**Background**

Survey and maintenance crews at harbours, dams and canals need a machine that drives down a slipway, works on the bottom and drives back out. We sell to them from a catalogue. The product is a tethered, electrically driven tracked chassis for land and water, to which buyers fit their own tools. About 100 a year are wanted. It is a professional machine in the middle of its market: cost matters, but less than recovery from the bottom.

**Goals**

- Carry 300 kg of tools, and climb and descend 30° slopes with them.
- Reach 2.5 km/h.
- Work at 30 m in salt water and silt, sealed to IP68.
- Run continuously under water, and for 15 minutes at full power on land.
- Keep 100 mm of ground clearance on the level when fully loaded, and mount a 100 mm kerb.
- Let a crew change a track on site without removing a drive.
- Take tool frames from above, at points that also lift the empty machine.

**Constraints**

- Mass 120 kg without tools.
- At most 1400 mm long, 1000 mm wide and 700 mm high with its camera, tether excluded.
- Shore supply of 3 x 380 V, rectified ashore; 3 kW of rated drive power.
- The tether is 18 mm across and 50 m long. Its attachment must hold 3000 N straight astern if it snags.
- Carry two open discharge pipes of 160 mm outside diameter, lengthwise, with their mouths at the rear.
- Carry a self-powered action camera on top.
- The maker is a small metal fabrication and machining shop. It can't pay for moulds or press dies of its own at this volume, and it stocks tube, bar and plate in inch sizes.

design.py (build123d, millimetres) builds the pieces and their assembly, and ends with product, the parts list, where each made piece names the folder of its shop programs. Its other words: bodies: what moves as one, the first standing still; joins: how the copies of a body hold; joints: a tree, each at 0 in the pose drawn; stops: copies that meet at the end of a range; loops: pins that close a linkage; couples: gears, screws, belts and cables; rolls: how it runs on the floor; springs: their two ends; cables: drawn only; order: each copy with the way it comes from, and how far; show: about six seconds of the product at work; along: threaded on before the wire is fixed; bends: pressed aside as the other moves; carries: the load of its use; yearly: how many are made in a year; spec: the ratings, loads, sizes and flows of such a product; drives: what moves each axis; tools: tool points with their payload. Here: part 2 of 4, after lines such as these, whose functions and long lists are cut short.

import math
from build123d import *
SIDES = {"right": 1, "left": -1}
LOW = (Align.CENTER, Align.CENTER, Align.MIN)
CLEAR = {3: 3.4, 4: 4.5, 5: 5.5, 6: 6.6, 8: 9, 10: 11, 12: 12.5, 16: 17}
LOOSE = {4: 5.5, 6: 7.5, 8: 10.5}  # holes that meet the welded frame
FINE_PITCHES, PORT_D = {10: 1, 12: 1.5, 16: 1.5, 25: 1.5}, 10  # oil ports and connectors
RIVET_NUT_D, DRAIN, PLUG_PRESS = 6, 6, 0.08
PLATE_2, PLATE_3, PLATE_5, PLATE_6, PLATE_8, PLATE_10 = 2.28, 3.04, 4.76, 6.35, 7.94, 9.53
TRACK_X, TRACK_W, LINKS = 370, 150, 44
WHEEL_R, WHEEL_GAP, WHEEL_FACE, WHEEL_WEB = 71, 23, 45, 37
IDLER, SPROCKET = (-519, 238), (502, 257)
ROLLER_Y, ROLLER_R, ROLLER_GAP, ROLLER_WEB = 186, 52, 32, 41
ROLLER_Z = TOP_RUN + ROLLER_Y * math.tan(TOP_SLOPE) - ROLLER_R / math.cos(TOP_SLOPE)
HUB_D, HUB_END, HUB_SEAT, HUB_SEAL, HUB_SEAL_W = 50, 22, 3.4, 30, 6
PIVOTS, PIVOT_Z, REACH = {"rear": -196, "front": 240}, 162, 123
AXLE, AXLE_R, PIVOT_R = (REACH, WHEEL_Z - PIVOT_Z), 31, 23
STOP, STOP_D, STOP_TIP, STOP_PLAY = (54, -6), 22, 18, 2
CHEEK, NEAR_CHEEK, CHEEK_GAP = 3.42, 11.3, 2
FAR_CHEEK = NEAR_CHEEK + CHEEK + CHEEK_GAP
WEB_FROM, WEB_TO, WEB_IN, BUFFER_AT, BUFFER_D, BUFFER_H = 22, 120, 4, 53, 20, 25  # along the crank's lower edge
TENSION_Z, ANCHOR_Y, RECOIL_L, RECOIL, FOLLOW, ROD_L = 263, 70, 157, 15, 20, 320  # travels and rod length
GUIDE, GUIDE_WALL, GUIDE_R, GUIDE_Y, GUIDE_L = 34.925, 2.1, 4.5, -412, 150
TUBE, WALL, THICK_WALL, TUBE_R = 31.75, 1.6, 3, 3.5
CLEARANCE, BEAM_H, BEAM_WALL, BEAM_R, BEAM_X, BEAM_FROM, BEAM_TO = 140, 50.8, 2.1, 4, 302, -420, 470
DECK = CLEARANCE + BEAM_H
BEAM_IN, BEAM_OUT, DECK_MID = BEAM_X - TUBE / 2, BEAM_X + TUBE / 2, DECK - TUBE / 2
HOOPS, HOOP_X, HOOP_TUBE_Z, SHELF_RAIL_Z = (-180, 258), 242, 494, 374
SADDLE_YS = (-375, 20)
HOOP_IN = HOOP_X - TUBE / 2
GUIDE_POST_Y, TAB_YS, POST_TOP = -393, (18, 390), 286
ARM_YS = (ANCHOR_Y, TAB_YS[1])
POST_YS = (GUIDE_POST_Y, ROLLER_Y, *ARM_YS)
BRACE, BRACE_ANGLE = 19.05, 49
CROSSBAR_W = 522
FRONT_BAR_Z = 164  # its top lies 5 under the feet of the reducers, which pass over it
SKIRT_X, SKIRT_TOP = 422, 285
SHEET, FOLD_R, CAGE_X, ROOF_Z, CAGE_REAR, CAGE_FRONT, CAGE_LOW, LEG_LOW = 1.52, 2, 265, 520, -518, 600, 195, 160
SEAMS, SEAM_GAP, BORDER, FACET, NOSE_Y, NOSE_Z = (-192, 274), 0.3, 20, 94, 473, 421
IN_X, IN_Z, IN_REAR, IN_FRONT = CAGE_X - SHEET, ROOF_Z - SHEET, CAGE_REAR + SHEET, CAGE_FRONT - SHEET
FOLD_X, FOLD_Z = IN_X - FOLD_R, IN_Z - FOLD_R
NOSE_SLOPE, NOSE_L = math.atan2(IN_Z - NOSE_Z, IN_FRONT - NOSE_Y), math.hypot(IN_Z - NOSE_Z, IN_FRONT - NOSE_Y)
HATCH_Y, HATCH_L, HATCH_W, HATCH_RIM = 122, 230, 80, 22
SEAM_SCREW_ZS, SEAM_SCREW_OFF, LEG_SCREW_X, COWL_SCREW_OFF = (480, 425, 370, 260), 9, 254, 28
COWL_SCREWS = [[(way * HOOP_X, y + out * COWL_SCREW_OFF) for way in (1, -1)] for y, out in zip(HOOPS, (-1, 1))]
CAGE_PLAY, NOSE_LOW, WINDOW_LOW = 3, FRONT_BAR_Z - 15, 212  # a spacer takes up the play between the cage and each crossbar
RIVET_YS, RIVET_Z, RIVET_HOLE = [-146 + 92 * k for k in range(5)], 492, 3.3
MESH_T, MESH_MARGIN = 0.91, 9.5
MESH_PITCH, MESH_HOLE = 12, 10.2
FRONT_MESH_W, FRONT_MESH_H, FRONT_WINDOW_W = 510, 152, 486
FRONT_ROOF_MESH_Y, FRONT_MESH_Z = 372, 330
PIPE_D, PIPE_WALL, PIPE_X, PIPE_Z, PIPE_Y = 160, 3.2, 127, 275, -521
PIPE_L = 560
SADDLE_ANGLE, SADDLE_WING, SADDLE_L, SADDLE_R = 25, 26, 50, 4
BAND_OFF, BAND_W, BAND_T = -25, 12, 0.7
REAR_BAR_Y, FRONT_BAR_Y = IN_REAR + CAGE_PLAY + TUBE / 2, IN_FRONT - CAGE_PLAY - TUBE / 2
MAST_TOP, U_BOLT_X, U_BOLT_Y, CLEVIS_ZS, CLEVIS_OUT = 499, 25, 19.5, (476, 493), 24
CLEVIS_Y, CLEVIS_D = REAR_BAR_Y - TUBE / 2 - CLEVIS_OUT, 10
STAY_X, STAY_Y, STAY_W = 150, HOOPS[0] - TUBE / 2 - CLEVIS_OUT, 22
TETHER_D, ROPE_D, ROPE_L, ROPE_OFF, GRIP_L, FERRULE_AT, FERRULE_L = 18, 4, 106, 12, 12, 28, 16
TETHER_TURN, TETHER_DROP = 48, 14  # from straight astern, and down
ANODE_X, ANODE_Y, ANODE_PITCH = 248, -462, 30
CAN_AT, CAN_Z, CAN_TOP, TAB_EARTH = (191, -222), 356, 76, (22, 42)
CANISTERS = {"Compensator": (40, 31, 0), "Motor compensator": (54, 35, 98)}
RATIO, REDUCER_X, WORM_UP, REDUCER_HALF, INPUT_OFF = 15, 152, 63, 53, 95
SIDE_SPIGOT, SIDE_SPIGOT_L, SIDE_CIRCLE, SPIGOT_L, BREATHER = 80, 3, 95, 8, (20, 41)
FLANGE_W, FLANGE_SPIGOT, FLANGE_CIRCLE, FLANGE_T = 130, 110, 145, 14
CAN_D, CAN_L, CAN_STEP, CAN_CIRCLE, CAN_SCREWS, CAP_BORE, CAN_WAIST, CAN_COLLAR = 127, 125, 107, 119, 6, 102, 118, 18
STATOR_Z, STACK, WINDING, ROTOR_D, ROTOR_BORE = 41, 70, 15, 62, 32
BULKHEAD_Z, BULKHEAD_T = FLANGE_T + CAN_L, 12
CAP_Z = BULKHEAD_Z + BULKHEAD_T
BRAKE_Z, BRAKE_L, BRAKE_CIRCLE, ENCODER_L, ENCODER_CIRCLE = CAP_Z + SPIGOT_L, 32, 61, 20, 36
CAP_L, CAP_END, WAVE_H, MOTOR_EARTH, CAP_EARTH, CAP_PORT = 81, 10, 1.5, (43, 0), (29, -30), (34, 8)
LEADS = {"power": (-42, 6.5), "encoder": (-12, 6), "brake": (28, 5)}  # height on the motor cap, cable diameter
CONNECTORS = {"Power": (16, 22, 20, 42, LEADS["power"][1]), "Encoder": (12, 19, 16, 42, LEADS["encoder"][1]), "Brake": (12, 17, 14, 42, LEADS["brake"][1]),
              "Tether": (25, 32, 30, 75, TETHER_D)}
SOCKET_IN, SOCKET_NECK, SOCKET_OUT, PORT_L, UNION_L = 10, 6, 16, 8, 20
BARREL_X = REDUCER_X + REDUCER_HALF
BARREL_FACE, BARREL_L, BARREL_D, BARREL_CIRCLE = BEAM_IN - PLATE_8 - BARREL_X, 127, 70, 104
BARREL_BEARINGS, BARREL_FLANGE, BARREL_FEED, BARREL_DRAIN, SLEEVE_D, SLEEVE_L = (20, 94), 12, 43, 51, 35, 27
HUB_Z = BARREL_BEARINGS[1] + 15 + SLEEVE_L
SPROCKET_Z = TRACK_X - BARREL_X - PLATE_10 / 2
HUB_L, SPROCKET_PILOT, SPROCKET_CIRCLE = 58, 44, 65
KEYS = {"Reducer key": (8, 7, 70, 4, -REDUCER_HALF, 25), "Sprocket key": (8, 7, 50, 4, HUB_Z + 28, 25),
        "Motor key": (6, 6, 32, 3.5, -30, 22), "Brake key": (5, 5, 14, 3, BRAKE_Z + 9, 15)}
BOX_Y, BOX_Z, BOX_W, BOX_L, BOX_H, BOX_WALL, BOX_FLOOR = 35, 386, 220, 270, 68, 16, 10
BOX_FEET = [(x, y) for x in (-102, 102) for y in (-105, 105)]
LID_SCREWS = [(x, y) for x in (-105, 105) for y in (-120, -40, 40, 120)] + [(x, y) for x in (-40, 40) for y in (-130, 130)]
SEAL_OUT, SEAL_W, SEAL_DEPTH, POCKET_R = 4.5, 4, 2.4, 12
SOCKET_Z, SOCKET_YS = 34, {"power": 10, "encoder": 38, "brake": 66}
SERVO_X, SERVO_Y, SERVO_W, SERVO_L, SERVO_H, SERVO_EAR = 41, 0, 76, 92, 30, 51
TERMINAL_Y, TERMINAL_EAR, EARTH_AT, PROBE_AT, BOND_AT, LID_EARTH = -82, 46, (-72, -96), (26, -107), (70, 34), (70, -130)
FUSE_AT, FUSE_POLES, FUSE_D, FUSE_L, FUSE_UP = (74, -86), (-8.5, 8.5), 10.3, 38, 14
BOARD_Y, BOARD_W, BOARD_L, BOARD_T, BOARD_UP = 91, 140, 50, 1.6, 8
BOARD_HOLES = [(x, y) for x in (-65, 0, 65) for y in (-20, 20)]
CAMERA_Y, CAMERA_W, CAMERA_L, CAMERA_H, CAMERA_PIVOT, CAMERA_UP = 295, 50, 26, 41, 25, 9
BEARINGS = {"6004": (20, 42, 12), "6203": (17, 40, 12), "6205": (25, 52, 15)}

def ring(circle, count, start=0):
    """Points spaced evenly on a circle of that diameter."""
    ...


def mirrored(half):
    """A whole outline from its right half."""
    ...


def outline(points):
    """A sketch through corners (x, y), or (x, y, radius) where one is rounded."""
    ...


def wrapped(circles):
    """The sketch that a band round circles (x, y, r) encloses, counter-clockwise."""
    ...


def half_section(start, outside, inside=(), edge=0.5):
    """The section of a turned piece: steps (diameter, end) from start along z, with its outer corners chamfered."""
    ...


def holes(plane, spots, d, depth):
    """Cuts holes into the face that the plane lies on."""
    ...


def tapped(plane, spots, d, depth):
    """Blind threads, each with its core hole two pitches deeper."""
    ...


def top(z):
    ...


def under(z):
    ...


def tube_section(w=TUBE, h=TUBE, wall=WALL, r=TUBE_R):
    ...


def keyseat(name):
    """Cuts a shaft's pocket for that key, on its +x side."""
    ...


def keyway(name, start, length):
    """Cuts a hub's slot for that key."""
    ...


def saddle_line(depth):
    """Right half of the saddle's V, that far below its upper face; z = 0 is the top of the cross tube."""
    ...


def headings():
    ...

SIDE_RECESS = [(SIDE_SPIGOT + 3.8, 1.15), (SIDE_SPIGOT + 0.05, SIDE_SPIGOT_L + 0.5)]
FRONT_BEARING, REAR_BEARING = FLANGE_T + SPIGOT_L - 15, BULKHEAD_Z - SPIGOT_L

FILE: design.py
def make_motor_shaft():
    with BuildPart() as part:
        revolve(half_section(-50, [(21.97, FRONT_BEARING - 3), (25, FRONT_BEARING + 15), (31, STATOR_Z), (ROTOR_BORE - 0.05, STATOR_Z + STACK),
                                   (37, STATOR_Z + STACK + 6),
                                   (23, REAR_BEARING), (17, BRAKE_Z - 2), (14.97, BRAKE_Z + BRAKE_L - 6), (7.97, BRAKE_Z + BRAKE_L + 14)], edge=0.4))
        keyseat("Motor key")
        keyseat("Brake key")
    return part.part


def make_stator():
    with BuildPart() as part:
        revolve(half_section(-WINDING, [(100, 0), (FLANGE_SPIGOT - 0.05, STACK), (100, STACK + WINDING)], [(68, 0), (ROTOR_D + 1.6, STACK), (68, STACK + WINDING)],
                             0.8))
    return part.part


def make_rotor():
    with BuildPart() as part:
        revolve(half_section(0, [(ROTOR_D, STACK)], [(ROTOR_BORE, STACK)]))
    return part.part


def make_brake():
    with BuildPart() as part:
        revolve(half_section(0, [(70, BRAKE_L)], [(26, 4), (53, 10), (26, 18), (17, BRAKE_L)]))
        holes(top(BRAKE_L), ring(BRAKE_CIRCLE, 3, 30), CLEAR[4], BRAKE_L)
        holes(top(BRAKE_L), ring(ENCODER_CIRCLE, 2), 3, 8)
    return part.part


def make_brake_disc():
    with BuildPart() as part:
        revolve(half_section(1, [(25, 4.2), (52, 9.8), (25, 17)], [(15, 17)]))
        keyway("Brake key", 0, 18)
    return part.part


def make_encoder():
    with BuildPart() as part:
        revolve(half_section(0, [(44, ENCODER_L)], [(15, 6), (29, 16), (0, ENCODER_L)]))
        holes(top(ENCODER_L), ring(ENCODER_CIRCLE, 2), CLEAR[3], ENCODER_L)
    return part.part


def make_encoder_disc():
    with BuildPart() as part:
        revolve(half_section(2, [(14, 8), (27, 9.5), (14, 13)], [(8, 13)], 0))
    return part.part


def canister(name):
    d, ears, y = CANISTERS[name]
    with BuildPart() as part:
        with BuildSketch():
            SlotOverall(2 * ears + 16, 22, rotation=90)
        extrude(amount=4)
        revolve(half_section(0, [(d, 8), (d + 6, 12), (d, 17), (d + 6, 22), (d, CAN_TOP - 14), (14, CAN_TOP)], [(0, CAN_TOP - 10), (8.4, CAN_TOP)], 1))
        holes(top(4), ring(2 * ears, 2, 90), CLEAR[5], 4)
    return part.part


def make_compensator():
    return canister("Compensator")


def make_motor_compensator():
    return canister("Motor compensator")


# ---------------------------------------------------------------- control box.

def seal_line(out):
    """The outline that far outside the box's pocket."""
    with BuildSketch() as sketch:
        RectangleRounded(BOX_W - 2 * (BOX_WALL - out), BOX_L - 2 * (BOX_WALL - out), POCKET_R + out)
    return sketch.sketch


SERVO_HOLES = [(x, y) for x in (-32, 32) for y in (-SERVO_EAR, SERVO_EAR)]
SERVO_SCREWS = [(side * SERVO_X + x, SERVO_Y + y) for side in (1, -1) for x, y in SERVO_HOLES]
FUSE_SCREWS = [(FUSE_AT[0] + x, FUSE_AT[1]) for x in FUSE_POLES]
TERMINAL_SCREWS = [(way * TERMINAL_EAR, TERMINAL_Y) for way in (1, -1)]


def make_control_box():
    with BuildPart() as part:
        with BuildSketch():
            RectangleRounded(BOX_W, BOX_L, 10)
        extrude(amount=BOX_H)
        extrude(top(BOX_FLOOR) * seal_line(0), BOX_H, mode=Mode.SUBTRACT)
        extrude(top(BOX_H) * seal_line(SEAL_OUT + SEAL_W / 2).cut(seal_line(SEAL_OUT - SEAL_W / 2)), -SEAL_DEPTH, mode=Mode.SUBTRACT)
        tapped(top(BOX_H), LID_SCREWS, 4, 14)
        tapped(under(0), BOX_FEET, 6, 15)
        tapped(top(BOX_FLOOR), SERVO_SCREWS + TERMINAL_SCREWS + [EARTH_AT, PROBE_AT], 4, 6)
        tapped(top(BOX_FLOOR), [(x, BOARD_Y + y) for x, y in BOARD_HOLES] + FUSE_SCREWS, 3, 6.5)
        tapped(Plane.XZ.offset(BOX_L / 2), [BOND_AT], 4, 6)
        for side in (1, -1):
            for lead, y in SOCKET_YS.items():
                holes(Plane((side * BOX_W / 2, 0, SOCKET_Z), x_dir=(0, 1, 0), z_dir=(side, 0, 0)), [(y, 0)], CONNECTORS[lead.capitalize()][0], BOX_WALL)
        holes(Plane.XZ.offset(BOX_L / 2), [(0, SOCKET_Z)], CONNECTORS["Tether"][0], BOX_WALL)
        holes(Plane.ZX.offset(BOX_L / 2), [(SOCKET_Z, 0)], PORT_D, BOX_WALL)  # the shut box is vacuum-tested here
    return part.part


def make_box_lid():
    with BuildPart() as part:
        with BuildSketch():
            RectangleRounded(BOX_W, BOX_L, 10)
        extrude(amount=PLATE_8)
        holes(top(PLATE_8), LID_SCREWS, CLEAR[4], PLATE_8)
        holes(top(PLATE_8), [LID_EARTH], 4, PLATE_8)
    return part.part


def make_lid_seal():
    path = seal_line(SEAL_OUT).wire()
    with BuildPart() as part:
        with BuildSketch(Plane(path @ 0, z_dir=path % 0)):
            Circle(1.5)
        sweep(path=path)
    return part.part


def make_servo_drive():
    with BuildPart() as part:
        Box(SERVO_W, 2 * SERVO_EAR + 9, 3, align=LOW)
        Box(SERVO_W - 12, SERVO_L, SERVO_H, align=LOW)
        with Locations((0, 0, SOCKET_Z - BOX_FLOOR)):
            for y in (SOCKET_YS["power"], SOCKET_YS["encoder"]):
                with Locations((0, y - SERVO_Y, 0)):
                    Box(SERVO_W, 16, 12)  # motor and encoder plugs, on either side
            with Locations((18, 0, 0), (-18, 0, 0)):
                Box(14, SERVO_L + 10, 10)  # supply and control plugs
        holes(top(3), SERVO_HOLES, CLEAR[4], 3)
    return part.part


def make_terminal_block():
    with BuildPart() as part:
        Box(2 * TERMINAL_EAR + 12, 16, 3, align=LOW)
        with GridLocations(7.8, 0, 10, 1):
            Box(7.2, 16, 34, align=LOW)
        holes(top(3), ring(2 * TERMINAL_EAR, 2), CLEAR[4], 3)
    return part.part


def make_fuse_block():
    with BuildPart() as part:
        Box(36, 48, 4, align=LOW)
        with GridLocations(2 * FUSE_POLES[1], 0, 3, 1):
            Box(2, 48, FUSE_UP + 7, align=LOW)  # barriers between the poles, and toward the box
        with Locations(*[(x, way * (FUSE_L / 2 - 3), 0) for x in FUSE_POLES for way in (1, -1)]):
            Box(FUSE_D + 1.7, 6, FUSE_UP + 3, align=LOW)
        with BuildSketch(Plane.XZ):
            with Locations(*[(x, FUSE_UP + 3) for x in FUSE_POLES]):
                SlotCenterToCenter(6, FUSE_D, rotation=90)
        extrude(amount=FUSE_L, both=True, mode=Mode.SUBTRACT)
        holes(top(4), [(x, 0) for x in FUSE_POLES], CLEAR[3], 4)
    return part.part


def make_fuse():
    with BuildPart() as part:
        Cylinder(FUSE_D / 2, FUSE_L)
    return part.part


def make_leak_probe():
    with BuildPart() as part:
        Box(14, 26, 3, align=LOW)
        with Locations((0, 10, 0)):
            Box(10, 6, 9, align=LOW)
        holes(top(3), [(0, 0)], CLEAR[4], 3)
    return part.part


def make_earth_lug():
    with BuildPart() as part:
        Cylinder(5, 3, align=LOW)
        with Locations((8, 0, 0)):
            Box(10, 5, 3, align=LOW)
        holes(top(3), [(0, 0)], CLEAR[4], 3)
    return part.part


def make_board_spacer():
    with BuildPart() as part:
        with BuildSketch():
            RegularPolygon(2.75, 6, major_radius=False)
        extrude(amount=BOARD_UP)
        with Locations((0, 0, -5)):
            Cylinder(1.5, 5, align=LOW)
        holes(top(BOARD_UP), [(0, 0)], 3, 6)
    return part.part


def make_interface_board():
    with BuildPart() as part:
        with BuildSketch():
            Rectangle(BOARD_W, BOARD_L)
        extrude(amount=BOARD_T)
        holes(top(BOARD_T), BOARD_HOLES, 3.2, BOARD_T)
    return part.part


# ---------------------------------------------------------------- cage, in the product's coordinates

def fold_sides(side, start, end):
    """Adds the two side walls of a roof and their bends."""
    with BuildSketch() as bend:
        with Locations((FOLD_X, FOLD_Z)):
            Circle(FOLD_R + SHEET)
            Circle(FOLD_R, mode=Mode.SUBTRACT)
            Rectangle(10, 10, align=Align.MIN, mode=Mode.INTERSECT)
    for way in (1, -1):
        extrude(Plane.YZ.offset(way * IN_X) * side, SHEET, dir=(way, 0, 0))
        extrude(Plane((0, start, 0), x_dir=(way, 0, 0), z_dir=(0, -way, 0)) * bend.sketch, end - start, dir=(0, 1, 0))


def side_holes(spots, d):
    holes(Plane.YZ.offset(CAGE_X), spots, d, 2 * CAGE_X)


def make_rear_cowl():
    end, tip = SEAMS[0] - SEAM_GAP, IN_REAR + FACET - FOLD_R
    side = outline([(end, FOLD_Z), (tip, FOLD_Z), (IN_REAR, IN_Z - FACET), (IN_REAR, LEG_LOW), (IN_REAR + BORDER, LEG_LOW, 3), (IN_REAR + BORDER, CAGE_LOW, 3),
                    (end, CAGE_LOW)])
    with BuildPart() as part:
        extrude(top(IN_Z) * outline(mirrored([(IN_X - FACET, IN_REAR), (FOLD_X, tip), (FOLD_X, end)])), SHEET)
        fold_sides(side, tip, end)
        extrude(top(IN_Z) * outline(mirrored([(161, -497), (243, -415), (243, -240)])), SHEET, mode=Mode.SUBTRACT)
        extrude(Plane.YZ * outline([(-499, WINDOW_LOW), (-229, WINDOW_LOW), (-229, 500), (-420, 500), (-499, 421)]), CAGE_X, both=True, mode=Mode.SUBTRACT)
        side_holes([(SEAMS[0] - SEAM_SCREW_OFF, z) for z in SEAM_SCREW_ZS], CLEAR[3])
        holes(top(ROOF_Z), COWL_SCREWS[0], LOOSE[4], SHEET)
    return part.part


def make_rear_arch():
    top_x, knee, inner = IN_X - FACET - SHEET, IN_Z - FACET - SHEET, CAGE_X - BORDER
    right = [(inner, LEG_LOW), (CAGE_X, LEG_LOW), (CAGE_X, knee), (top_x, ROOF_Z)]
    opening = [(top_x - 8, ROOF_Z - BORDER), (inner, knee - 8)]
    with BuildPart() as part:
        extrude(outline(mirrored(right) + [(-x, z) for x, z in opening[::-1]] + opening), SHEET)
        holes(top(SHEET), [(way * LEG_SCREW_X, DECK_MID) for way in (1, -1)], LOOSE[4], SHEET)
    return part.part


FACET_R = FACET * math.sqrt(2 / 3)


def make_corner_facet():
    with BuildPart() as part:
        extrude(outline([(*p, 2) for p in ring(2 * FACET_R, 3, -90)]), SHEET)
        extrude(outline(ring(2 * FACET_R - 60, 3, -90)), SHEET, mode=Mode.SUBTRACT)
    return part.part


def make_middle_roof():
    start, end = SEAMS
    with BuildSketch() as windows:
        add(outline(mirrored([(217, -176), (217, HATCH_Y - 22)])))
        add(outline(mirrored([(217, HATCH_Y + 18), (217, 235)])))
        with Locations((0, HATCH_Y)):
            SlotOverall(HATCH_L + 2 * HATCH_RIM, HATCH_W + 2 * HATCH_RIM, mode=Mode.SUBTRACT)
            SlotOverall(HATCH_L, HATCH_W)
    with BuildPart() as part:
        extrude(top(IN_Z) * outline(mirrored([(FOLD_X, start), (FOLD_X, end)])), SHEET)
        fold_sides(outline([(start, ROOF_Z - BORDER), (end, ROOF_Z - BORDER), (end, FOLD_Z), (start, FOLD_Z)]), start, end)
        extrude(top(IN_Z) * windows.sketch, SHEET, mode=Mode.SUBTRACT)
        holes(top(ROOF_Z), [(way * HOOP_X, y) for way in (1, -1) for y in HOOPS], LOOSE[8], SHEET)
    return part.part


MIDDLE_SCREWS = [(y, z) for y in (SEAMS[0] + SEAM_SCREW_OFF, SEAMS[1] - SEAM_SCREW_OFF) for z in SEAM_SCREW_ZS]


def make_middle_side():
    high = ROOF_Z - BORDER - SEAM_GAP
    with BuildPart() as part:
        extrude(outline([(SEAMS[0], CAGE_LOW), (SEAMS[1], CAGE_LOW), (SEAMS[1], high), (SEAMS[0], high)]), SHEET)
        extrude(outline([(-139, WINDOW_LOW), (218, WINDOW_LOW), (218, 483), (-139, 483)]), SHEET, mode=Mode.SUBTRACT)
        holes(top(SHEET), MIDDLE_SCREWS, CLEAR[3], SHEET)
        holes(top(SHEET), [(y, RIVET_Z) for y in RIVET_YS], RIVET_HOLE, SHEET)
    return part.part


def make_front_cowl():
    start, (y, z), half = SEAMS[1] + SEAM_GAP, SPROCKET, BARREL_D / 2 + 6
    side = outline([(start, FOLD_Z), (start, CAGE_LOW), (y - half, CAGE_LOW, 4), (y - half, z + half, 30), (y + half, z + half, 30), (y + half, CAGE_LOW, 4),
                    (IN_FRONT, CAGE_LOW), (IN_FRONT, NOSE_Z, FOLD_R), (NOSE_Y + FOLD_R / math.tan(NOSE_SLOPE), FOLD_Z)])
    with BuildPart() as part:
        extrude(top(IN_Z) * outline(mirrored([(FOLD_X, start), (FOLD_X, NOSE_Y)])), SHEET)
        fold_sides(side, start, NOSE_Y)
        with BuildSketch(Plane((0, FRONT_ROOF_MESH_Y, IN_Z))):
            Rectangle(FRONT_WINDOW_W, FRONT_MESH_H - 16)
        extrude(amount=SHEET, mode=Mode.SUBTRACT)
        extrude(Plane.YZ * outline([(298, 316), (580, 316), (580, 412), (467, 500), (298, 500)]), CAGE_X, both=True, mode=Mode.SUBTRACT)
        side_holes([(SEAMS[1] + SEAM_SCREW_OFF, z) for z in SEAM_SCREW_ZS], CLEAR[3])
        holes(top(ROOF_Z), COWL_SCREWS[1], LOOSE[4], SHEET)
    return part.part


# The nose's slope, seen from outside, about the middle of its inner face
NOSE = Plane((0, (NOSE_Y + IN_FRONT) / 2, (IN_Z + NOSE_Z) / 2), x_dir=(1, 0, 0), z_dir=(0, math.sin(NOSE_SLOPE), math.cos(NOSE_SLOPE)))


def make_nose():
    knee = NOSE_Z + SHEET * math.tan(math.pi / 4 - NOSE_SLOPE / 2)
    section = outline([(NOSE_Y, IN_Z), (IN_FRONT, NOSE_Z, FOLD_R), (IN_FRONT, NOSE_LOW), (CAGE_FRONT, NOSE_LOW), (CAGE_FRONT, knee, FOLD_R + SHEET),
                       (NOSE_Y + SHEET * math.sin(NOSE_SLOPE), IN_Z + SHEET * math.cos(NOSE_SLOPE))])
    with BuildPart() as part:
        extrude(Plane.YZ * section, CAGE_X, both=True)
        with BuildSketch(NOSE):
            Rectangle(FRONT_WINDOW_W, NOSE_L - 36)
        with BuildSketch(Plane((0, IN_FRONT, FRONT_MESH_Z), x_dir=(1, 0, 0), z_dir=(0, 1, 0))):
            Rectangle(FRONT_WINDOW_W, FRONT_MESH_H - 16)
        extrude(amount=2 * SHEET, both=True, mode=Mode.SUBTRACT)
        holes(Plane.ZX.offset(CAGE_FRONT), [(FRONT_BAR_Z, way * LEG_SCREW_X) for way in (1, -1)], LOOSE[4], SHEET)
    return part.part


def make_seam_strip():
    with BuildPart() as part:
        extrude(outline(mirrored([(14, CAGE_LOW + 5), (14, FOLD_Z - 1)])), PLATE_2)
        holes(top(PLATE_2), [(way * SEAM_SCREW_OFF, z) for way in (1, -1) for z in SEAM_SCREW_ZS], 3, PLATE_2)
    return part.part


# Each mesh laps behind its window
MESHES = {
    "Rear roof mesh": mirrored([(166, -510), (256, -420), (256, -227)]),
    "Middle roof mesh": mirrored([(225, -186), (225, HATCH_Y - 12), (124, HATCH_Y - 12), (104, HATCH_Y - 50)]),
    "Hatch mesh": mirrored([(225, 244), (225, HATCH_Y + 8), (124, HATCH_Y + 8), (104, HATCH_Y + 50)]),
    "Front mesh": mirrored([(FRONT_MESH_W / 2, -FRONT_MESH_H / 2), (FRONT_MESH_W / 2, FRONT_MESH_H / 2)]),
    "Rear side mesh": [(-513, 199), (-215, 199), (-215, 514), (-424, 514), (-513, 425)],
    "Middle side mesh": [(-153, 199), (232, 199), (232, 498), (-153, 498)],
    "Front side mesh": [(289, 303), (594, 303), (594, 419), (472, 514), (289, 514)],
    "Facet mesh": ring(2 * FACET_R - 14, 3, -90),
}
MESH_ROW = round(MESH_PITCH * math.sqrt(3) / 2, 1)
HEXAGON = ring(MESH_HOLE / math.cos(math.pi / 6), 6, 30)


def mesh_cells(name):
    """(column, row) of each hole that keeps a plain margin to the mesh's edge."""
    corners = MESHES[name]
    edges = list(zip(corners, corners[1:] + corners[:1]))

    def fits(x, y):
        crossings = sum((a[1] > y) != (b[1] > y) and x < a[0] + (y - a[1]) * (b[0] - a[0]) / (b[1] - a[1]) for a, b in edges)
        shares = [min(max(((x - a[0]) * (b[0] - a[0]) + (y - a[1]) * (b[1] - a[1])) / math.dist(a, b) ** 2, 0), 1) for a, b in edges]
        gap = min(math.dist((x, y), (a[0] + t * (b[0] - a[0]), a[1] + t * (b[1] - a[1]))) for t, (a, b) in zip(shares, edges))
        return crossings % 2 and gap >= MESH_MARGIN and (name != "Middle side mesh" or y < RIVET_Z - MESH_MARGIN)

    columns = range(int(min(x for x, y in corners) / MESH_PITCH) - 1, int(max(x for x, y in corners) / MESH_PITCH) + 1)
    rows = range(int(min(y for x, y in corners) / MESH_ROW) - 1, int(max(y for x, y in corners) / MESH_ROW) + 1)
    return [(i, j) for j in rows for i in columns if fits(*mesh_spot(i, j))]


def mesh_spot(column, row):
    return MESH_PITCH * (column + row % 2 / 2), MESH_ROW * row


def mesh(name, rivets=()):
    cells = [Wire.make_polygon([(x + u, y + v) for u, v in HEXAGON]) for x, y in (mesh_spot(*cell) for cell in mesh_cells(name))]
    rounds = [Wire.make_circle(RIVET_HOLE / 2, Plane((x, y, 0))) for x, y in rivets]
    face = Face(outline(MESHES[name]).wire(), cells + rounds)
    with BuildPart() as part:
        extrude(face, MESH_T, dir=(0, 0, 1), clean=False)
    return part.part


def make_rear_roof_mesh():
    return mesh("Rear roof mesh")


def make_middle_roof_mesh():
    return mesh("Middle roof mesh")


def make_hatch_mesh():
    return mesh("Hatch mesh")


def make_front_mesh():
    return mesh("Front mesh")


def make_rear_side_mesh():
    return mesh("Rear side mesh")


def make_middle_side_mesh():
    return mesh("Middle side mesh", [(y, RIVET_Z) for y in RIVET_YS])


def make_front_side_mesh():
    return mesh("Front side mesh")


def make_facet_mesh():
    return mesh("Facet mesh")


# ---------------------------------------------------------------- pipes, tether post and camera

def make_pipe():
    with BuildPart() as part:
        revolve(half_section(0, [(PIPE_D, PIPE_L)], [(PIPE_D - 2 * PIPE_WALL, PIPE_L)], 0))
    return part.part


def make_pipe_band():
    """Worm-drive band round the pipe and its saddle; y = 0 is the top of the cross tube."""
    (x, y, r), tip = saddle_line(PLATE_3)
    bend = (x - r * math.tan(math.radians(SADDLE_ANGLE / 2)), y + r)
    loop = lambda out: wrapped([(0, PIPE_Z - DECK, PIPE_D / 2 + out), (-tip[0], tip[1], out), (-bend[0], bend[1], r + out), (*bend, r + out), (*tip, out)])
    with BuildPart() as part:
        extrude(loop(BAND_T + 0.02), BAND_W / 2, both=True)
        with Locations(Pos(0, PIPE_Z - DECK) * Rot(Z=-20) * Pos(PIPE_D / 2 + 5, 0)):
            Box(10, 22, BAND_W + 2)
            Cylinder(3.5, 34, rotation=(90, 0, 0))
        extrude(loop(0.02), BAND_W, both=True, mode=Mode.SUBTRACT)
    return part.part


def make_tether_post():
    with BuildPart() as part:
        extrude(tube_section(), MAST_TOP - DECK - PLATE_6)
        holes(Plane.ZX.offset(TUBE / 2), [(MAST_TOP - DECK - TUBE, 0)], DRAIN, TUBE / 2)  # vent
    return part.part


U_BOLT_LEGS = [(x, y) for x in (U_BOLT_X, -U_BOLT_X) for y in (U_BOLT_Y, -U_BOLT_Y)]


def make_post_foot():
    with BuildPart() as part:
        with BuildSketch():
            RectangleRounded(2 * U_BOLT_X + 17, 2 * U_BOLT_Y + 17, 4)
            with Locations((9, 10)):
                SlotOverall(22, 7, rotation=90, mode=Mode.SUBTRACT)  # drains the post
        extrude(amount=PLATE_6)
        holes(top(PLATE_6), U_BOLT_LEGS, CLEAR[5], PLATE_6)
    return part.part


def make_post_gusset():
    with BuildPart() as part:
        extrude(outline([(0, 0), (11, 0), (11, 3), (3, 22), (0, 22)]), PLATE_3)
    return part.part


def make_tether_stay():
    """Ties the post's top to the rear hoop, so that its foot and U-bolts are spared the tether's pull. x = y = 0 is the post's axis."""
    eyes = mirrored([(STAY_X, STAY_Y - REAR_BAR_Y)])
    with BuildPart() as part:
        with BuildSketch() as sketch:
            RectangleRounded(TUBE + 8, TUBE, TUBE_R)
            for eye in eyes:
                add(wrapped([(0, 0, STAY_W / 2), (*eye, STAY_W / 2)]))
            fillet(sketch.vertices().sort_by_distance((0, STAY_W, 0))[0], 10)
        extrude(amount=PLATE_3)
        holes(top(PLATE_3), eyes, LOOSE[6], PLATE_3)
    return part.part


def make_clevis_lug():
    with BuildPart() as part:
        extrude(outline([(-11, CLEVIS_OUT), (-11, -12, 10), (11, -12, 10), (11, CLEVIS_OUT)]), PLATE_3)
        holes(top(PLATE_3), [(0, 0)], CLEAR[6], PLATE_3)
    return part.part


def make_clevis_sleeve():  # the tether's eye lies round it
    length = CLEVIS_ZS[1] - CLEVIS_ZS[0] - PLATE_3
    with BuildPart() as part:
        revolve(half_section(0, [(CLEVIS_D, length)], [(CLEAR[6], length)], 0.3))
    return part.part


def make_u_bolt():
    """z = 0 is the underside of the crossbar."""
    with BuildPart() as part:
        with BuildLine(Plane.YZ) as path:
            FilletPolyline((-U_BOLT_Y, TUBE + 14), (-U_BOLT_Y, -2.5), (U_BOLT_Y, -2.5), (U_BOLT_Y, TUBE + 14), radius=6)
        with BuildSketch(Plane((0, -U_BOLT_Y, TUBE + 14))):
            Circle(2.5)
        sweep(path=path.line)
    return part.part


def make_tether_eye():
    """The end of the tether's strength member. z = 0 is the clevis pin, and +z runs out along the tether."""
    bight, mouth = (CLEVIS_D + ROPE_D) / 2 / math.cos(math.radians(TETHER_DROP)), (ROPE_D / 2 + 0.1, FERRULE_AT + 2)
    turn = math.atan2(mouth[1], mouth[0]) - math.acos(bight / math.hypot(*mouth))
    (start, end), (first, last) = mirrored([mouth]), mirrored([(bight * math.cos(turn), bight * math.sin(turn))])
    with BuildPart() as part:
        with BuildLine(Plane.XZ) as path:
            Line(start, first)
            ThreePointArc(first, (0, -bight), last)
            Line(last, end)
        with BuildSketch(Plane((start[0], 0, start[1]), z_dir=(first[0] - start[0], 0, first[1] - start[1]))):
            Circle(ROPE_D / 2)
        sweep(path=path.line)
        revolve(half_section(FERRULE_AT, [(2 * ROPE_D + 2, FERRULE_AT + FERRULE_L), (ROPE_D, ROPE_L + GRIP_L)], edge=0.3))
    return part.part


def make_tether_grip():
    """It binds the strength member to the jacket where the two part, and bears none of the pull."""
    with BuildPart() as part:
        Cylinder(TETHER_D / 2 + 1.5, GRIP_L)
        with Locations((ROPE_OFF + 1, 0, 0)):
            Box(9, 10, GRIP_L + 2)
        holes(top(GRIP_L), [(0, 0)], TETHER_D, 2 * GRIP_L)
        holes(top(GRIP_L), [(ROPE_OFF, 0)], ROPE_D, 2 * GRIP_L)
    return part.part


ANODE_SCREWS = [(ANODE_X - HOOP_X, k * ANODE_PITCH) for k in (0, 1)]


def make_anode():
    with BuildPart() as part:
        with Locations((0, 3, 0)):
            Box(26, 96, 15, align=LOW)
        chamfer(part.edges().group_by(Axis.Z)[-1], 1.5)
        holes(top(15), ANODE_SCREWS, CLEAR[4], 15)
        holes(top(15), ANODE_SCREWS, 8, 6)
    return part.part


def make_camera_foot():
    """z = 0 is the roof; the thumb screw runs along x."""
    with BuildPart() as part:
        with BuildSketch():
            RectangleRounded(28, 26, 6)
        with BuildSketch(top(9)):
            RectangleRounded(16, 13, 3)
        loft()
        with BuildSketch(Plane.YZ):
            with Locations((0, CAMERA_PIVOT / 2 + 6)):
                SlotOverall(CAMERA_PIVOT + 2, 13, rotation=90)
        extrude(amount=8, both=True)
        with Locations((3.2, 0, CAMERA_PIVOT), (-3.2, 0, CAMERA_PIVOT)):
            Box(3.1, 20, 18, mode=Mode.SUBTRACT)
        holes(Plane.YZ.offset(8), [(0, CAMERA_PIVOT)], 5, 16)
        holes(Plane.YZ.offset(8), [(0, CAMERA_PIVOT)], 5.3, 12)
    return part.part


def make_camera_case():
    """z = 0 is the tilt axis."""
    middle = CAMERA_UP + CAMERA_H / 2
    with BuildPart() as part:
        with Locations((0, 0, middle)):
            Box(CAMERA_W, CAMERA_L, CAMERA_H)
        fillet(part.edges(), 3)
        with Locations((0, -2, middle)):
            Box(CAMERA_W - 7, CAMERA_L - 2, CAMERA_H - 7, mode=Mode.SUBTRACT)
        with Locations((CAMERA_W / 2, 0, middle + 7)):
            Box(10, 12, 16, mode=Mode.SUBTRACT)
        with Locations((CAMERA_W / 2, 0, middle - 9)):
            Cylinder(4, 6, rotation=(0, 90, 0))  # button
        holes(Plane.ZX.offset(CAMERA_L / 2), [(middle + 4, -8)], 20, 4)
        for x in (3.2, -3.2):
            with BuildSketch(Plane.YZ.offset(x)):
                with Locations((0, 2.5)):
                    SlotOverall(18, 13, rotation=90)
            extrude(amount=1.55, both=True)
        holes(Plane.YZ.offset(8), [(0, 0)], 5.3, 16)
    return part.part


def make_camera():
    middle = CAMERA_UP + CAMERA_H / 2
    with BuildPart() as part:
        with Locations((0, -1, middle)):
            Box(CAMERA_W - 7, CAMERA_L - 4, CAMERA_H - 7)
        with Locations((-8, CAMERA_L / 2, middle + 4)):
            Cylinder(10, 8, rotation=(90, 0, 0))  # lens
    return part.part


def make_camera_latch():
    with BuildPart() as part:
        with Locations((0, -3, CAMERA_UP + CAMERA_H)):
            Box(CAMERA_W - 8, CAMERA_L - 6, 3.5, align=LOW)
        chamfer(part.edges().group_by(Axis.Z)[-1], 1)
    return part.part


def make_thumb_screw():
    with BuildPart() as part:
        revolve(half_section(-16, [(5, 0), (8, 19), (10, 30)]))
        with Locations(*[Rot(Z=turn) * Pos(5, 0, 25) for turn in (0, 120, 240)]):
            Cylinder(3, 10)
    return part.part


# ---------------------------------------------------------------- standard parts

CAP_HEADS = {3: (5.5, 2.5), 4: (7, 3), 5: (8.5, 4), 6: (10, 5), 8: (13, 6), 10: (16, 8)}
BUTTON_HEADS = {3: (5.7, 1.65, 2), 4: (7.6, 2.2, 2.5), 6: (10.5, 3.3, 4), 8: (14, 4.4, 5)}


def hexagon(flats, start, height, mode=Mode.ADD):
    extrude(top(start) * outline(ring(flats / math.cos(math.pi / 6), 6)), height, mode=mode)


def make_cap_screw(d, length):
    head, key = CAP_HEADS[d]
    with BuildPart() as part:
        revolve(half_section(-length, [(d, 0), (head, d)], edge=0))
        chamfer(part.edges().group_by(Axis.Z)[-1] + part.edges().group_by(Axis.Z)[0], d / 10)
        hexagon(key, 0.45 * d, d, Mode.SUBTRACT)
    return part.part


def make_button_screw(d, length):
    head, high, key = BUTTON_HEADS[d]
    with BuildPart() as part:
        with BuildSketch(Plane.XZ):
            with BuildLine():
                Polyline((0.7 * key, high), (0, high), (0, -length), (0.4 * d, -length), (d / 2, 0.1 * d - length), (d / 2, 0), (head / 2, 0),
                         (head / 2, 0.15 * high))
                RadiusArc((0.7 * key, high), (head / 2, 0.15 * high), 0.6 * head)
            make_face()
        revolve()
        hexagon(key, 0.4 * high, high, Mode.SUBTRACT)
    return part.part


def make_nut(d, flats, high, collar=0):
    with BuildPart() as part:
        hexagon(flats, 0, high)
        if collar:
            Cylinder(0.46 * flats, high + collar, align=LOW)
        holes(top(high + collar), [(0, 0)], d, high + collar)
    return part.part


def make_ring(bore, outside, width):
    with BuildPart() as part:
        revolve(half_section(0, [(outside, width)], [(bore, width)], 0))
    return part.part


def make_inner_ring(size):
    bore, outside, width = BEARINGS[size]
    with BuildPart() as part:
        revolve(half_section(0, [(bore + 0.32 * (outside - bore), width)], [(bore, width)], 0.4))
    return part.part


def make_outer_ring(size):
    """With its balls and cage; it has no shields, so oil or grease passes between the balls."""
    bore, outside, width = BEARINGS[size]
    land, gap = outside - 0.25 * (outside - bore), bore + 0.32 * (outside - bore) + 0.1
    with BuildPart() as part:
        revolve(half_section(0, [(outside, width)], [(land, 0.3), (gap, width - 0.3), (land, width)], 0.4))
        holes(top(width), ring((land + gap) / 2, 4, 90), 0.16 * (outside - bore), width)
    return part.part


def make_circlip(bore, outside, thick, gap):
    with BuildPart() as part:
        revolve(half_section(0, [(outside, thick)], [(bore, thick)], 0))
        Box(outside, gap, 3 * thick, align=(Align.MIN, Align.CENTER, Align.CENTER), mode=Mode.SUBTRACT)
    return part.part


def make_o_ring(bore, cord=2.5):
    with BuildPart() as part:
        Torus((bore + cord) / 2, cord / 2)
    return part.part

def make_lip_seal(bore, outside, width):
    """Its lip faces +z."""
    r, rim = bore / 2, outside / 2
    with BuildPart() as part:
        revolve(Plane.XZ * outline([(rim, 0), (rim, width), (rim - 2, width), (rim - 2, 2), (r + 2.5, 2), (r + 2.5, width - 1), (r, width - 1), (r, width - 2.5),
                                    (r + 1, 0)]))
    return part.part


def make_key(name):
    w, h, length, depth, middle, d = KEYS[name]
    with BuildPart() as part:
        with BuildSketch(Plane((d / 2 - depth, 0, middle), x_dir=(0, 0, 1), z_dir=(1, 0, 0))):
            SlotOverall(length, w)
        extrude(amount=h)
    return part.part


def keyed_nose(name, play):
    """The section of a plug's nose; its flat brings the poles together."""
    thread, flats, lock, length, cable = CONNECTORS[name]
    with BuildSketch() as sketch:
        Circle(lock / 2 - 3 + play)
        with Locations((lock - 4.5 + play, 0)):
            Rectangle(lock, lock, mode=Mode.SUBTRACT)
    return sketch.sketch


def make_socket(name):
    """z = 0 is the face that its O-ring seals on."""
    thread, flats, lock, length, cable = CONNECTORS[name]
    with BuildPart() as part:
        revolve(half_section(-SOCKET_IN, [(thread, 0), (lock, SOCKET_OUT)]))
        hexagon(flats, 0, SOCKET_NECK - 1)
        extrude(top(SOCKET_NECK) * keyed_nose(name, 0.1), SOCKET_OUT, mode=Mode.SUBTRACT)
    return part.part


def make_plug(name):
    """With its locking sleeve, in its socket's coordinates."""
    thread, flats, lock, length, cable = CONNECTORS[name]
    with BuildPart() as part:
        revolve(half_section(SOCKET_NECK, [(lock + 5, SOCKET_OUT + 8), (cable + 9, length - 8), (cable + 4, length)], [(lock, SOCKET_OUT), (0, length)]))
        extrude(top(SOCKET_OUT) * keyed_nose(name, 0), SOCKET_NECK + 1 - SOCKET_OUT)
    return part.part


def make_port_plug():
    with BuildPart() as part:
        revolve(half_section(-PORT_L, [(PORT_D, 0)]))
        hexagon(5, -4, 4, Mode.SUBTRACT)
    return part.part


def make_hose_union(tee=False):
    """The hose goes in along z, and a tee's second one along x."""
    with BuildPart() as part:
        revolve(half_section(-PORT_L, [(PORT_D, 0), (13, UNION_L + 6 * tee)]))
        hexagon(14, 0, 5)
        if tee:
            with Locations(Plane.YZ * Pos(0, UNION_L - 8)):
                Cylinder(6, UNION_L, align=LOW)
            holes(Plane.YZ.offset(UNION_L), [(0, UNION_L - 8)], 8.4, 8)
            holes(Plane.YZ.offset(UNION_L), [(0, UNION_L - 8)], 5, UNION_L)
        holes(top(UNION_L + 6 * tee), [(0, 0)], 8.4, 8)
        holes(under(-PORT_L), [(0, 0)], 5, PORT_L + UNION_L)
    return part.part


def make_rivet_nut():
    with BuildPart() as part:
        revolve(half_section(-10.5, [(RIVET_NUT_D, 0)], [(4, 0)], 0))
    return part.part


def make_rivet():
    grip = SHEET + MESH_T
    with BuildPart() as part:
        revolve(half_section(-grip - 1.5, [(4.8, -grip), (3, 0), (5.4, 1.6)], edge=0))
        fillet(part.edges().group_by(Axis.Z)[-1], 1.4)
    return part.part


def make_tube_plug(h, wall, r):
    with BuildPart() as part:
        with BuildSketch():
            RectangleRounded(TUBE, h, r)
        extrude(amount=2.5)
        with BuildSketch():
            RectangleRounded(TUBE - 2 * wall + PLUG_PRESS, h - 2 * wall + PLUG_PRESS, r - wall + PLUG_PRESS / 2)
            Rectangle(TUBE - 2 * wall - 3, h - 2 * wall - 3, mode=Mode.SUBTRACT)
        extrude(amount=-7)
    return part.part


def make_tension_rod():
    with BuildPart() as part:
        revolve(half_section(-ROD_L, [(16, 0)], edge=0.6))
    return part.part


# ---------------------------------------------------------------- where each copy lies, what holds it, and how it goes in

places, bodies = {}, {"frame": []}
joins, joints, stops, loops, couples, springs, bends, drives, cables, sockets = [[] for k in range(10)]
X, Y, Z = Vector(1, 0, 0), Vector(0, 1, 0), Vector(0, 0, 1)


def across(x, y, z, side=1):
    """A piece's z runs along x toward that side, and its y up."""
    return Plane((x, y, z), x_dir=(0, side, 0), z_dir=(side, 0, 0)).location


def along(x, y, z, way=1):
    """A piece's z runs along y that way, and its y up."""
    return Plane((x, y, z), x_dir=(-way, 0, 0), z_dir=(0, way, 0)).location


def axis(at):
    return Plane(at).z_dir


def point(at, x=0, y=0, z=0):
    return list((at * Pos(x, y, z)).position)


def copy(piece, at, body="frame"):
    places.setdefault(piece, []).append(at)
    bodies.setdefault(body, []).append(f"{piece}-{len(places[piece])}")
    return bodies[body][-1]


def put(copies, way=None, travel=0):
    step = {"put": [copies] if isinstance(copies, str) else list(copies)}
    return step | {"from": list(way), "travel": travel} if way else step


def group(name, steps, way, travel):
    return [{"group": name, "steps": steps}, put("@" + name, way, travel)]


def fasten(piece, at, spots, body="frame", travel=None):
    """Screws or nuts on the face at, put in along its z."""
    return put([copy(piece, at * Pos(x, y), body) for x, y in spots], axis(at), travel or int(piece.rpartition("x")[2]) + 3)


def join(how, piece, *others):
    joins.extend([piece, other, how] for other in others)


def weld(piece, at, way, travel, *onto, body="frame"):
    """Puts a piece down and welds it to those under it; gives its name and the step."""
    name = copy(piece, at, body)
    join("weld", name, *onto)
    return name, put(name, way, travel)


def bearing(size, at, fixed, turning):
    """A bearing's outer and inner ring, on those two bodies."""
    return [copy(f"Bearing {size} outer", at, fixed), copy(f"Bearing {size} inner", at, turning)]


def hinge(name, on, at, **more):
    joints.append({"name": name, "type": "hinge", "on": on, "moves": name, "at": point(at), "axis": [1, 0, 0], **more})


def slide(name, on, at, travel, **more):
    joints.append({"name": name, "type": "slide", "on": on, "moves": name, "at": point(at), "axis": [0, 1, 0], "range": travel, **more})


def socket(kind, at):
    """Screws a socket into its wall; its plug goes in once both housings are shut and on the frame."""
    sockets.append((kind, at))
    return fasten(f"{kind} socket", at, SPOT, travel=12)


FLIP, UP, DOWN = Rot(Y=180), Rot(X=-90), Rot(X=90)
SPOT = [(0, 0)]
ANODE = Pos(-ANODE_X, ANODE_Y, DECK)
BAR_FACES, LEG_SCREWS = (along(0, REAR_BAR_Y - TUBE / 2, DECK_MID, -1), along(0, FRONT_BAR_Y + TUBE / 2, FRONT_BAR_Z)), mirrored([(LEG_SCREW_X, 0)])


def welded_frame():
    """MIG-welded in a jig and coated; then every tube is flooded with cavity wax through its vents."""
    steps, beams, made = [], [], {}

    def add_on(piece, at, way, travel, *onto):
        name, step = weld(piece, at, way, travel, *onto)
        steps.append(step)
        return name

    for side in SIDES.values():
        beams.append(copy("Track beam", along(side * BEAM_X, BEAM_FROM, CLEARANCE + BEAM_H / 2)))
    steps.append(put(beams))
    for side, beam in zip(SIDES.values(), beams):
        for y in PIVOTS.values():
            made["pin", side, y] = add_on("Pivot pin", across(side * TRACK_X, y, PIVOT_Z, side), side * X, 40, beam)
            for way in (1, -1):
                made["stop", side, y, way] = add_on("Stop pin", across(side * TRACK_X, y + way * STOP[0], PIVOT_Z + STOP[1], side), side * X, 40, beam)
    tubes = {y: add_on("Cross tube", across(-BEAM_IN, y, DECK_MID), Z, 60, *beams) for y in sorted(SADDLE_YS + HOOPS)}
    rails = [add_on("Rear rail", along(side * HOOP_X, REAR_BAR_Y + TUBE / 2, DECK_MID), -Y, 10, tubes[SADDLE_YS[0]]) for side in SIDES.values()]
    made["crossbar"] = add_on("Rear crossbar", across(-CROSSBAR_W / 2, REAR_BAR_Y, DECK_MID), -Y, 10, *rails)
    plates = [add_on("Drive plate", across(side * (BEAM_IN - PLATE_8 / 2) - PLATE_8 / 2, *SPROCKET), -side * X, 10, beam) for side,
              beam in zip(SIDES.values(), beams)]
    made["front bar"], made["rail"] = add_on("Front crossbar", across(PLATE_8 - BEAM_IN, FRONT_BAR_Y, FRONT_BAR_Z), Y, 50, *plates), rails[1]
    for side, beam in zip(SIDES.values(), beams):
        posts = {y: add_on("Post", Pos(side * BEAM_X, y, DECK), Z, 10, beam) for y in POST_YS}
        add_on("Post sleeve", across(side * BEAM_IN, ROLLER_Y, ROLLER_Z, side), -side * X, 40, posts[ROLLER_Y])
        arm = add_on("Guide arm", across(side * BEAM_OUT, GUIDE_POST_Y, TENSION_Z, side), side * X, 10, posts[GUIDE_POST_Y])
        guide = add_on("Guide tube", along(side * TRACK_X, GUIDE_Y, TENSION_Z), side * X, 10, arm)
        add_on("Standoff", across(side * (TRACK_X + GUIDE / 2), GUIDE_POST_Y, TENSION_Z, side), side * X, 10, guide)
        for y, tab in zip(ARM_YS, ("Anchor tab", "Arm tab")):
            made["arm", side, y] = add_on("Plate arm", across(side * BEAM_OUT, y, TENSION_Z, side), side * X, 10, posts[y])
            add_on(tab, across(side * (SKIRT_X - PLATE_10 / 2) - PLATE_10 / 2, y, TENSION_Z), side * X, 10, made["arm", side, y])
        made["posts", side] = posts
        for y in SADDLE_YS:
            made["saddle", side, y] = add_on("Pipe saddle", along(side * PIPE_X, y + 12, DECK, -1), Z, 10, tubes[y])
    uprights = {(side, y): add_on("Upright", Pos(side * HOOP_X, y, DECK), Z, 10, tubes[y]) for side in SIDES.values() for y in HOOPS}
    shelf = []
    for side in SIDES.values():
        shelf.append(add_on("Shelf rail", along(side * HOOP_X, HOOPS[0] + TUBE / 2, SHELF_RAIL_Z), side * X, 40, *[uprights[side, y] for y in HOOPS]))
        add_on("Brace", Pos(side * HOOP_X, SADDLE_YS[0], DECK) * Rot(X=BRACE_ANGLE - 90), Z - Y, 20, uprights[side, HOOPS[0]], tubes[SADDLE_YS[0]])
        add_on("Canister tab", Pos(side * CAN_AT[0], CAN_AT[1], CAN_Z - PLATE_5 * (side > 0)) * Rot(Y=90 - 90 * side), -side * X, 10, uprights[side, HOOPS[0]])
    for way in (1, -1):
        add_on("Shelf bar", Plane((way * HOOP_IN, BOX_Y + way * (BOX_FEET[1][1] - 15), BOX_Z), x_dir=(0, way, 0), z_dir=(-way, 0, 0)).location, Z, 40, *shelf)
    for y, turn in zip(HOOPS, (180, 0)):
        made["hoop", y] = add_on("Hoop tube", across(-HOOP_IN, y, HOOP_TUBE_Z), Z, 50, *[uprights[side, y] for side in SIDES.values()])
        for side in SIDES.values():
            made.setdefault("caps", []).append(add_on("Upright cap", Pos(side * HOOP_X, y, IN_Z - PLATE_8) * Rot(Z=turn), Z, 10, uprights[side, y]))
    for side in SIDES.values():
        add_on("Clevis lug", Pos(side * STAY_X, STAY_Y, MAST_TOP - PLATE_3), -Y, 10, made["hoop", HOOPS[0]])
    for side, beam in zip(SIDES.values(), beams):
        for y, way in ((BEAM_FROM, -1), (BEAM_TO, 1)):
            plug = copy("Beam plug", along(side * BEAM_X, y, CLEARANCE + BEAM_H / 2, way))
            join("press", plug, beam)
            steps.append(put(plug, way * Y, 10))
        plugs = [copy("Post plug", Pos(side * BEAM_X, y, POST_TOP)) for y in made["posts", side]]
        joins.extend([plug, post, "press"] for plug, post in zip(plugs, made["posts", side].values()))
        steps.append(put(plugs, Z, 10))
    for tube, face, spots in ((made["crossbar"], BAR_FACES[0], LEG_SCREWS), (made["front bar"], BAR_FACES[1], LEG_SCREWS), (made["rail"], ANODE, ANODE_SCREWS)):
        steps.append(fasten("Rivet nut M4", face, spots, travel=14))
        join("crimp", tube, *steps[-1]["put"])
    return steps, made


def motor(name, side):
    """Gives the steps that build one motor. It is vacuum-filled tail up with thin oil, VG 10, brake and encoder too, so no seal runs on its shaft."""
    at = motor_place(side)
    rotor, tail = f"{name} rotor", axis(at)
    shaft, magnets = copy("Motor shaft", at, rotor), copy("Rotor", at * Pos(Z=STATOR_Z), rotor)
    front, rear = bearing("6205", at * Pos(Z=FRONT_BEARING), "frame", rotor), bearing("6203", at * Pos(Z=REAR_BEARING), "frame", rotor)
    keys = [copy(key, at, rotor) for key in ("Motor key", "Brake key")]
    can, stator, flange, bulkhead = copy("Motor can", at), copy("Stator", at * Pos(Z=STATOR_Z)), copy("Motor flange", at), copy("Motor bulkhead", at)
    wave = copy("Wave spring", at * Pos(Z=REAR_BEARING + BEARINGS["6203"][2]))
    brake = [copy("Brake", at * Pos(Z=BRAKE_Z)), copy("Brake disc", at * Pos(Z=BRAKE_Z), rotor)]
    encoder = [copy("Encoder", at * Pos(Z=BRAKE_Z + BRAKE_L)), copy("Encoder disc", at * Pos(Z=BRAKE_Z + BRAKE_L), rotor)]
    join("press", shaft, front[1], rear[1], *keys)
    join("glue", can, stator)
    join("glue", shaft, magnets, encoder[1])
    o_ring = lambda spigot, z: copy(f"O-ring {spigot - 4}", at * Pos(Z=z))
    end = at * Pos(Z=CAP_Z + CAP_L)
    cap = [put(copy("Motor cap", at * Pos(Z=CAP_Z))), *earth_point(end * Pos(*CAP_EARTH, -CAP_END) * FLIP, 80),
           *[socket(lead.capitalize(), end * Pos(0, high)) for lead, (high, d) in LEADS.items()],
           fasten("Hose union", end, [(side * CAP_PORT[0], CAP_PORT[1])], travel=12), fasten("Port plug", end, [(-side * CAP_PORT[0], CAP_PORT[1])], travel=12)]
    steps = [put(can), put(stator, -tail, 120),
             *group(f"{name} bulkhead", [put(bulkhead), put(wave, -tail, 20), put(o_ring(CAN_STEP, BULKHEAD_Z - SPIGOT_L / 2), -tail, 8),
                                         put(o_ring(CAP_BORE, CAP_Z + SPIGOT_L / 2), tail, 8)], tail, 15),
             *group(f"{name} armature", [put(shaft), put(magnets, -tail, 170), put(front, -tail, 80), put(rear, tail, 80), put(keys, Plane(at).x_dir, 10)], -tail,
                    220),
             *group(f"{name} flange", [put(flange), put(o_ring(FLANGE_SPIGOT, -SPIGOT_L / 2), -tail, 8),
                                       put(o_ring(FLANGE_SPIGOT, FLANGE_T + SPIGOT_L / 2), tail, 8)], -tail, 80),
             fasten("Screw M4x20", at * Pos(Z=5) * Rot(X=180), ring(CAN_CIRCLE, CAN_SCREWS, 15)),
             *earth_point(at * Pos(*MOTOR_EARTH, BRAKE_Z) * Rot(Z=-90)),
             put(brake, tail, 50), fasten("Screw M4x40", at * Pos(Z=BRAKE_Z + BRAKE_L), ring(BRAKE_CIRCLE, 3, 30)),
             put(encoder, tail, 20), fasten("Screw M3x25", at * Pos(Z=BRAKE_Z + BRAKE_L + ENCODER_L), ring(ENCODER_CIRCLE, 2)),
             *group(f"{name} cap", cap, tail, 80), fasten("Screw M4x30", at * Pos(Z=CAP_Z + 8), ring(CAN_CIRCLE, CAN_SCREWS))]
    drives.append({"joint": f"{name} drive", "by": [stator, magnets], "rated": 114, "peak": 200, "speed": 600, "brake": True})
    return steps


def motor_place(side):
    return along(side * REDUCER_X, SPROCKET[0] - INPUT_OFF, SPROCKET[1] + WORM_UP, -1)


def tee_place(side):
    return Pos(side * REDUCER_X, SPROCKET[0] + BREATHER[0], SPROCKET[1] + WORM_UP + BREATHER[1]) * Rot(Z=90 - 90 * side)


def barrel_feed(side):
    return Pos(side * (BARREL_X + BARREL_FEED), SPROCKET[0], SPROCKET[1] + BARREL_D / 2)


def drive_unit(name, side):
    """9.5 N m less 0.3 of oil drag, through 15:1 at 83 per cent, gives 114 N m and 2.9 km/h; a climb of 30 degrees with 300 kg asks 95 N m.
    Reducer and barrel share one compensator and its gear oil, by a tee in place of the breather. Grease fills the room between the two output seals."""
    drive, out = f"{name} drive", side * X
    face = across(side * BARREL_X, *SPROCKET, side)
    spun = face * Rot(Z=side * (math.degrees(headings()[1]) - 90))
    back = across(side * (REDUCER_X - REDUCER_HALF), *SPROCKET, -side)
    reducer = [copy("Reducer case", across(side * REDUCER_X, *SPROCKET)), copy("Worm wheel", spun * Pos(Z=-REDUCER_HALF), drive),
               copy("Worm", motor_place(side), f"{name} rotor")]
    shaft, barrel = copy("Output shaft", spun, drive), copy("Bearing barrel", face)
    inner, outer = [bearing("6205", face * Pos(Z=z), "frame", drive) for z in BARREL_BEARINGS]
    clip_z = BARREL_BEARINGS[1] + 15
    sleeve, seals = copy("Seal sleeve", spun * Pos(Z=clip_z), drive), [copy("Output lip seal", at)
            for at in (face * Pos(Z=clip_z + 9.2) * FLIP, face * Pos(Z=clip_z + 9.3))]
    keys = [copy(key, spun, drive) for key in ("Reducer key", "Sprocket key")]
    join("press", shaft, inner[1], outer[1], *keys)
    join("press", barrel, *seals)
    o_ring = lambda at: put(copy("Face O-ring", at * Pos(Z=SIDE_RECESS[0][1] - 0.75)), -axis(at), 8)
    output = [put(barrel), o_ring(face), *group(f"{name} shaft", [put(shaft), put(inner, -out, 140), put(outer, out, 105), put(keys[0], Plane(spun).x_dir, 10)],
                                                out, 230),
              put(copy("Circlip 52", face * Pos(Z=clip_z)), out, 25), put(seals[0], out, 100), put(seals[1], out, 100),
              *group(f"{name} sleeve", [put(sleeve), put(copy("O-ring 25", spun * Pos(Z=clip_z + SLEEVE_L / 2), drive), out, 20)], out, 100),
              put(keys[1], Plane(spun).x_dir, 10)]
    unit = [put(reducer), *group(f"{name} motor", motor(name, side), -Y, 60),
            fasten("Screw M8x25", motor_place(side) * Pos(Z=FLANGE_T), ring(FLANGE_CIRCLE, 4, 45)),
            *group(f"{name} output", output, out, 110), fasten("Screw M8x25", face * Pos(Z=10), ring(SIDE_CIRCLE, 4), travel=80),
            *group(f"{name} cover", [put(copy("Reducer cover", back)), o_ring(back)], -out, 15), fasten("Screw M8x25", back * Pos(Z=10), ring(SIDE_CIRCLE, 4)),
            fasten("Hose tee", tee_place(side), SPOT, travel=12), fasten("Hose union", barrel_feed(side), SPOT, travel=12),
            fasten("Port plug", face * Pos(0, -BARREL_D / 2, BARREL_DRAIN) * DOWN, SPOT, travel=12)]
    sprocket = copy("Sprocket", spun * Pos(Z=SPROCKET_Z), drive)
    toothed = [put(copy("Sprocket hub", spun, drive)), put(sprocket, out, 40),
               fasten("Screw M8x20", spun * Pos(Z=SPROCKET_Z + PLATE_10), ring(SPROCKET_CIRCLE, 4, 45), drive)]
    hinge(drive, "frame", across(side * TRACK_X, *SPROCKET))
    hinge(f"{name} rotor", "frame", motor_place(side), axis=[0, 1, 0])
    couples.append({"follows": f"{name} rotor", "drive": drive, "ratio": RATIO, "between": [reducer[2], reducer[1]], "unit": True})
    steps = [{"group": f"{name} unit", "steps": unit}, {"put": [f"@{name} unit"], "path": [list(-124 * out), [0, 500, 0]]},
             fasten("Screw M8x20", face * Pos(Z=BARREL_FACE + PLATE_8), ring(BARREL_CIRCLE, 4, 45)), *group(f"{name} sprocket", toothed, out, 65),
             put(copy("Shaft washer", spun * Pos(Z=HUB_Z + HUB_L), drive), out, 10), fasten("Screw M10x25", spun * Pos(Z=HUB_Z + HUB_L + 5), SPOT, drive)]
    return steps, sprocket


def wheel(name, carrier, at, rolling):
    """A pair of discs on a live axle, sealed in a greased hub. Gives the hub, and the steps that follow its welding."""
    hub, axle, ends = copy("Wheel hub", at, carrier), copy("Wheel axle", at, name), (at, at * FLIP)
    steps = [put(copy("Circlip 42", end * Pos(Z=HUB_SEAT - 1.8), carrier), axis(end), 25) for end in ends]
    for end in ends:
        out, rings = axis(end), bearing("6004", end * Pos(Z=HUB_SEAT), carrier, name)
        sleeve, disc = copy("Wheel sleeve", end * Pos(Z=HUB_SEAT + BEARINGS["6004"][2]), name), copy("Wheel disc", end, name)
        seal = copy("Wheel seal", end * Pos(Z=HUB_END - HUB_SEAL_W - 0.2), carrier)
        join("press", axle, rings[1], disc)
        join("press", hub, seal)
        join("glue", axle, sleeve)
        steps += group(f"{name} axle", [put(axle), put(rings, out, 40)], out, 65) if end is at else [put(rings, out, 40)]
        steps += [put(sleeve, out, 30), put(seal, out, 30), put(disc, out, 30), put(copy("Wheel cap", end * Pos(Z=WHEEL_WEB), name), out, 12),
                  fasten("Screw M8x16", end * Pos(Z=WHEEL_WEB + 3), SPOT, name)]
        rolling.setdefault(name, []).append(disc)
    hinge(name, carrier, at)
    return hub, steps


CRANK_EDGE = math.degrees(math.atan2(AXLE[1], AXLE[0]) - math.asin((AXLE_R - PIVOT_R) / math.hypot(*AXLE)))
WEB = Rot(Z=CRANK_EDGE) * Pos(0, WEB_IN - PIVOT_R, (FAR_CHEEK - NEAR_CHEEK) / 2) * UP
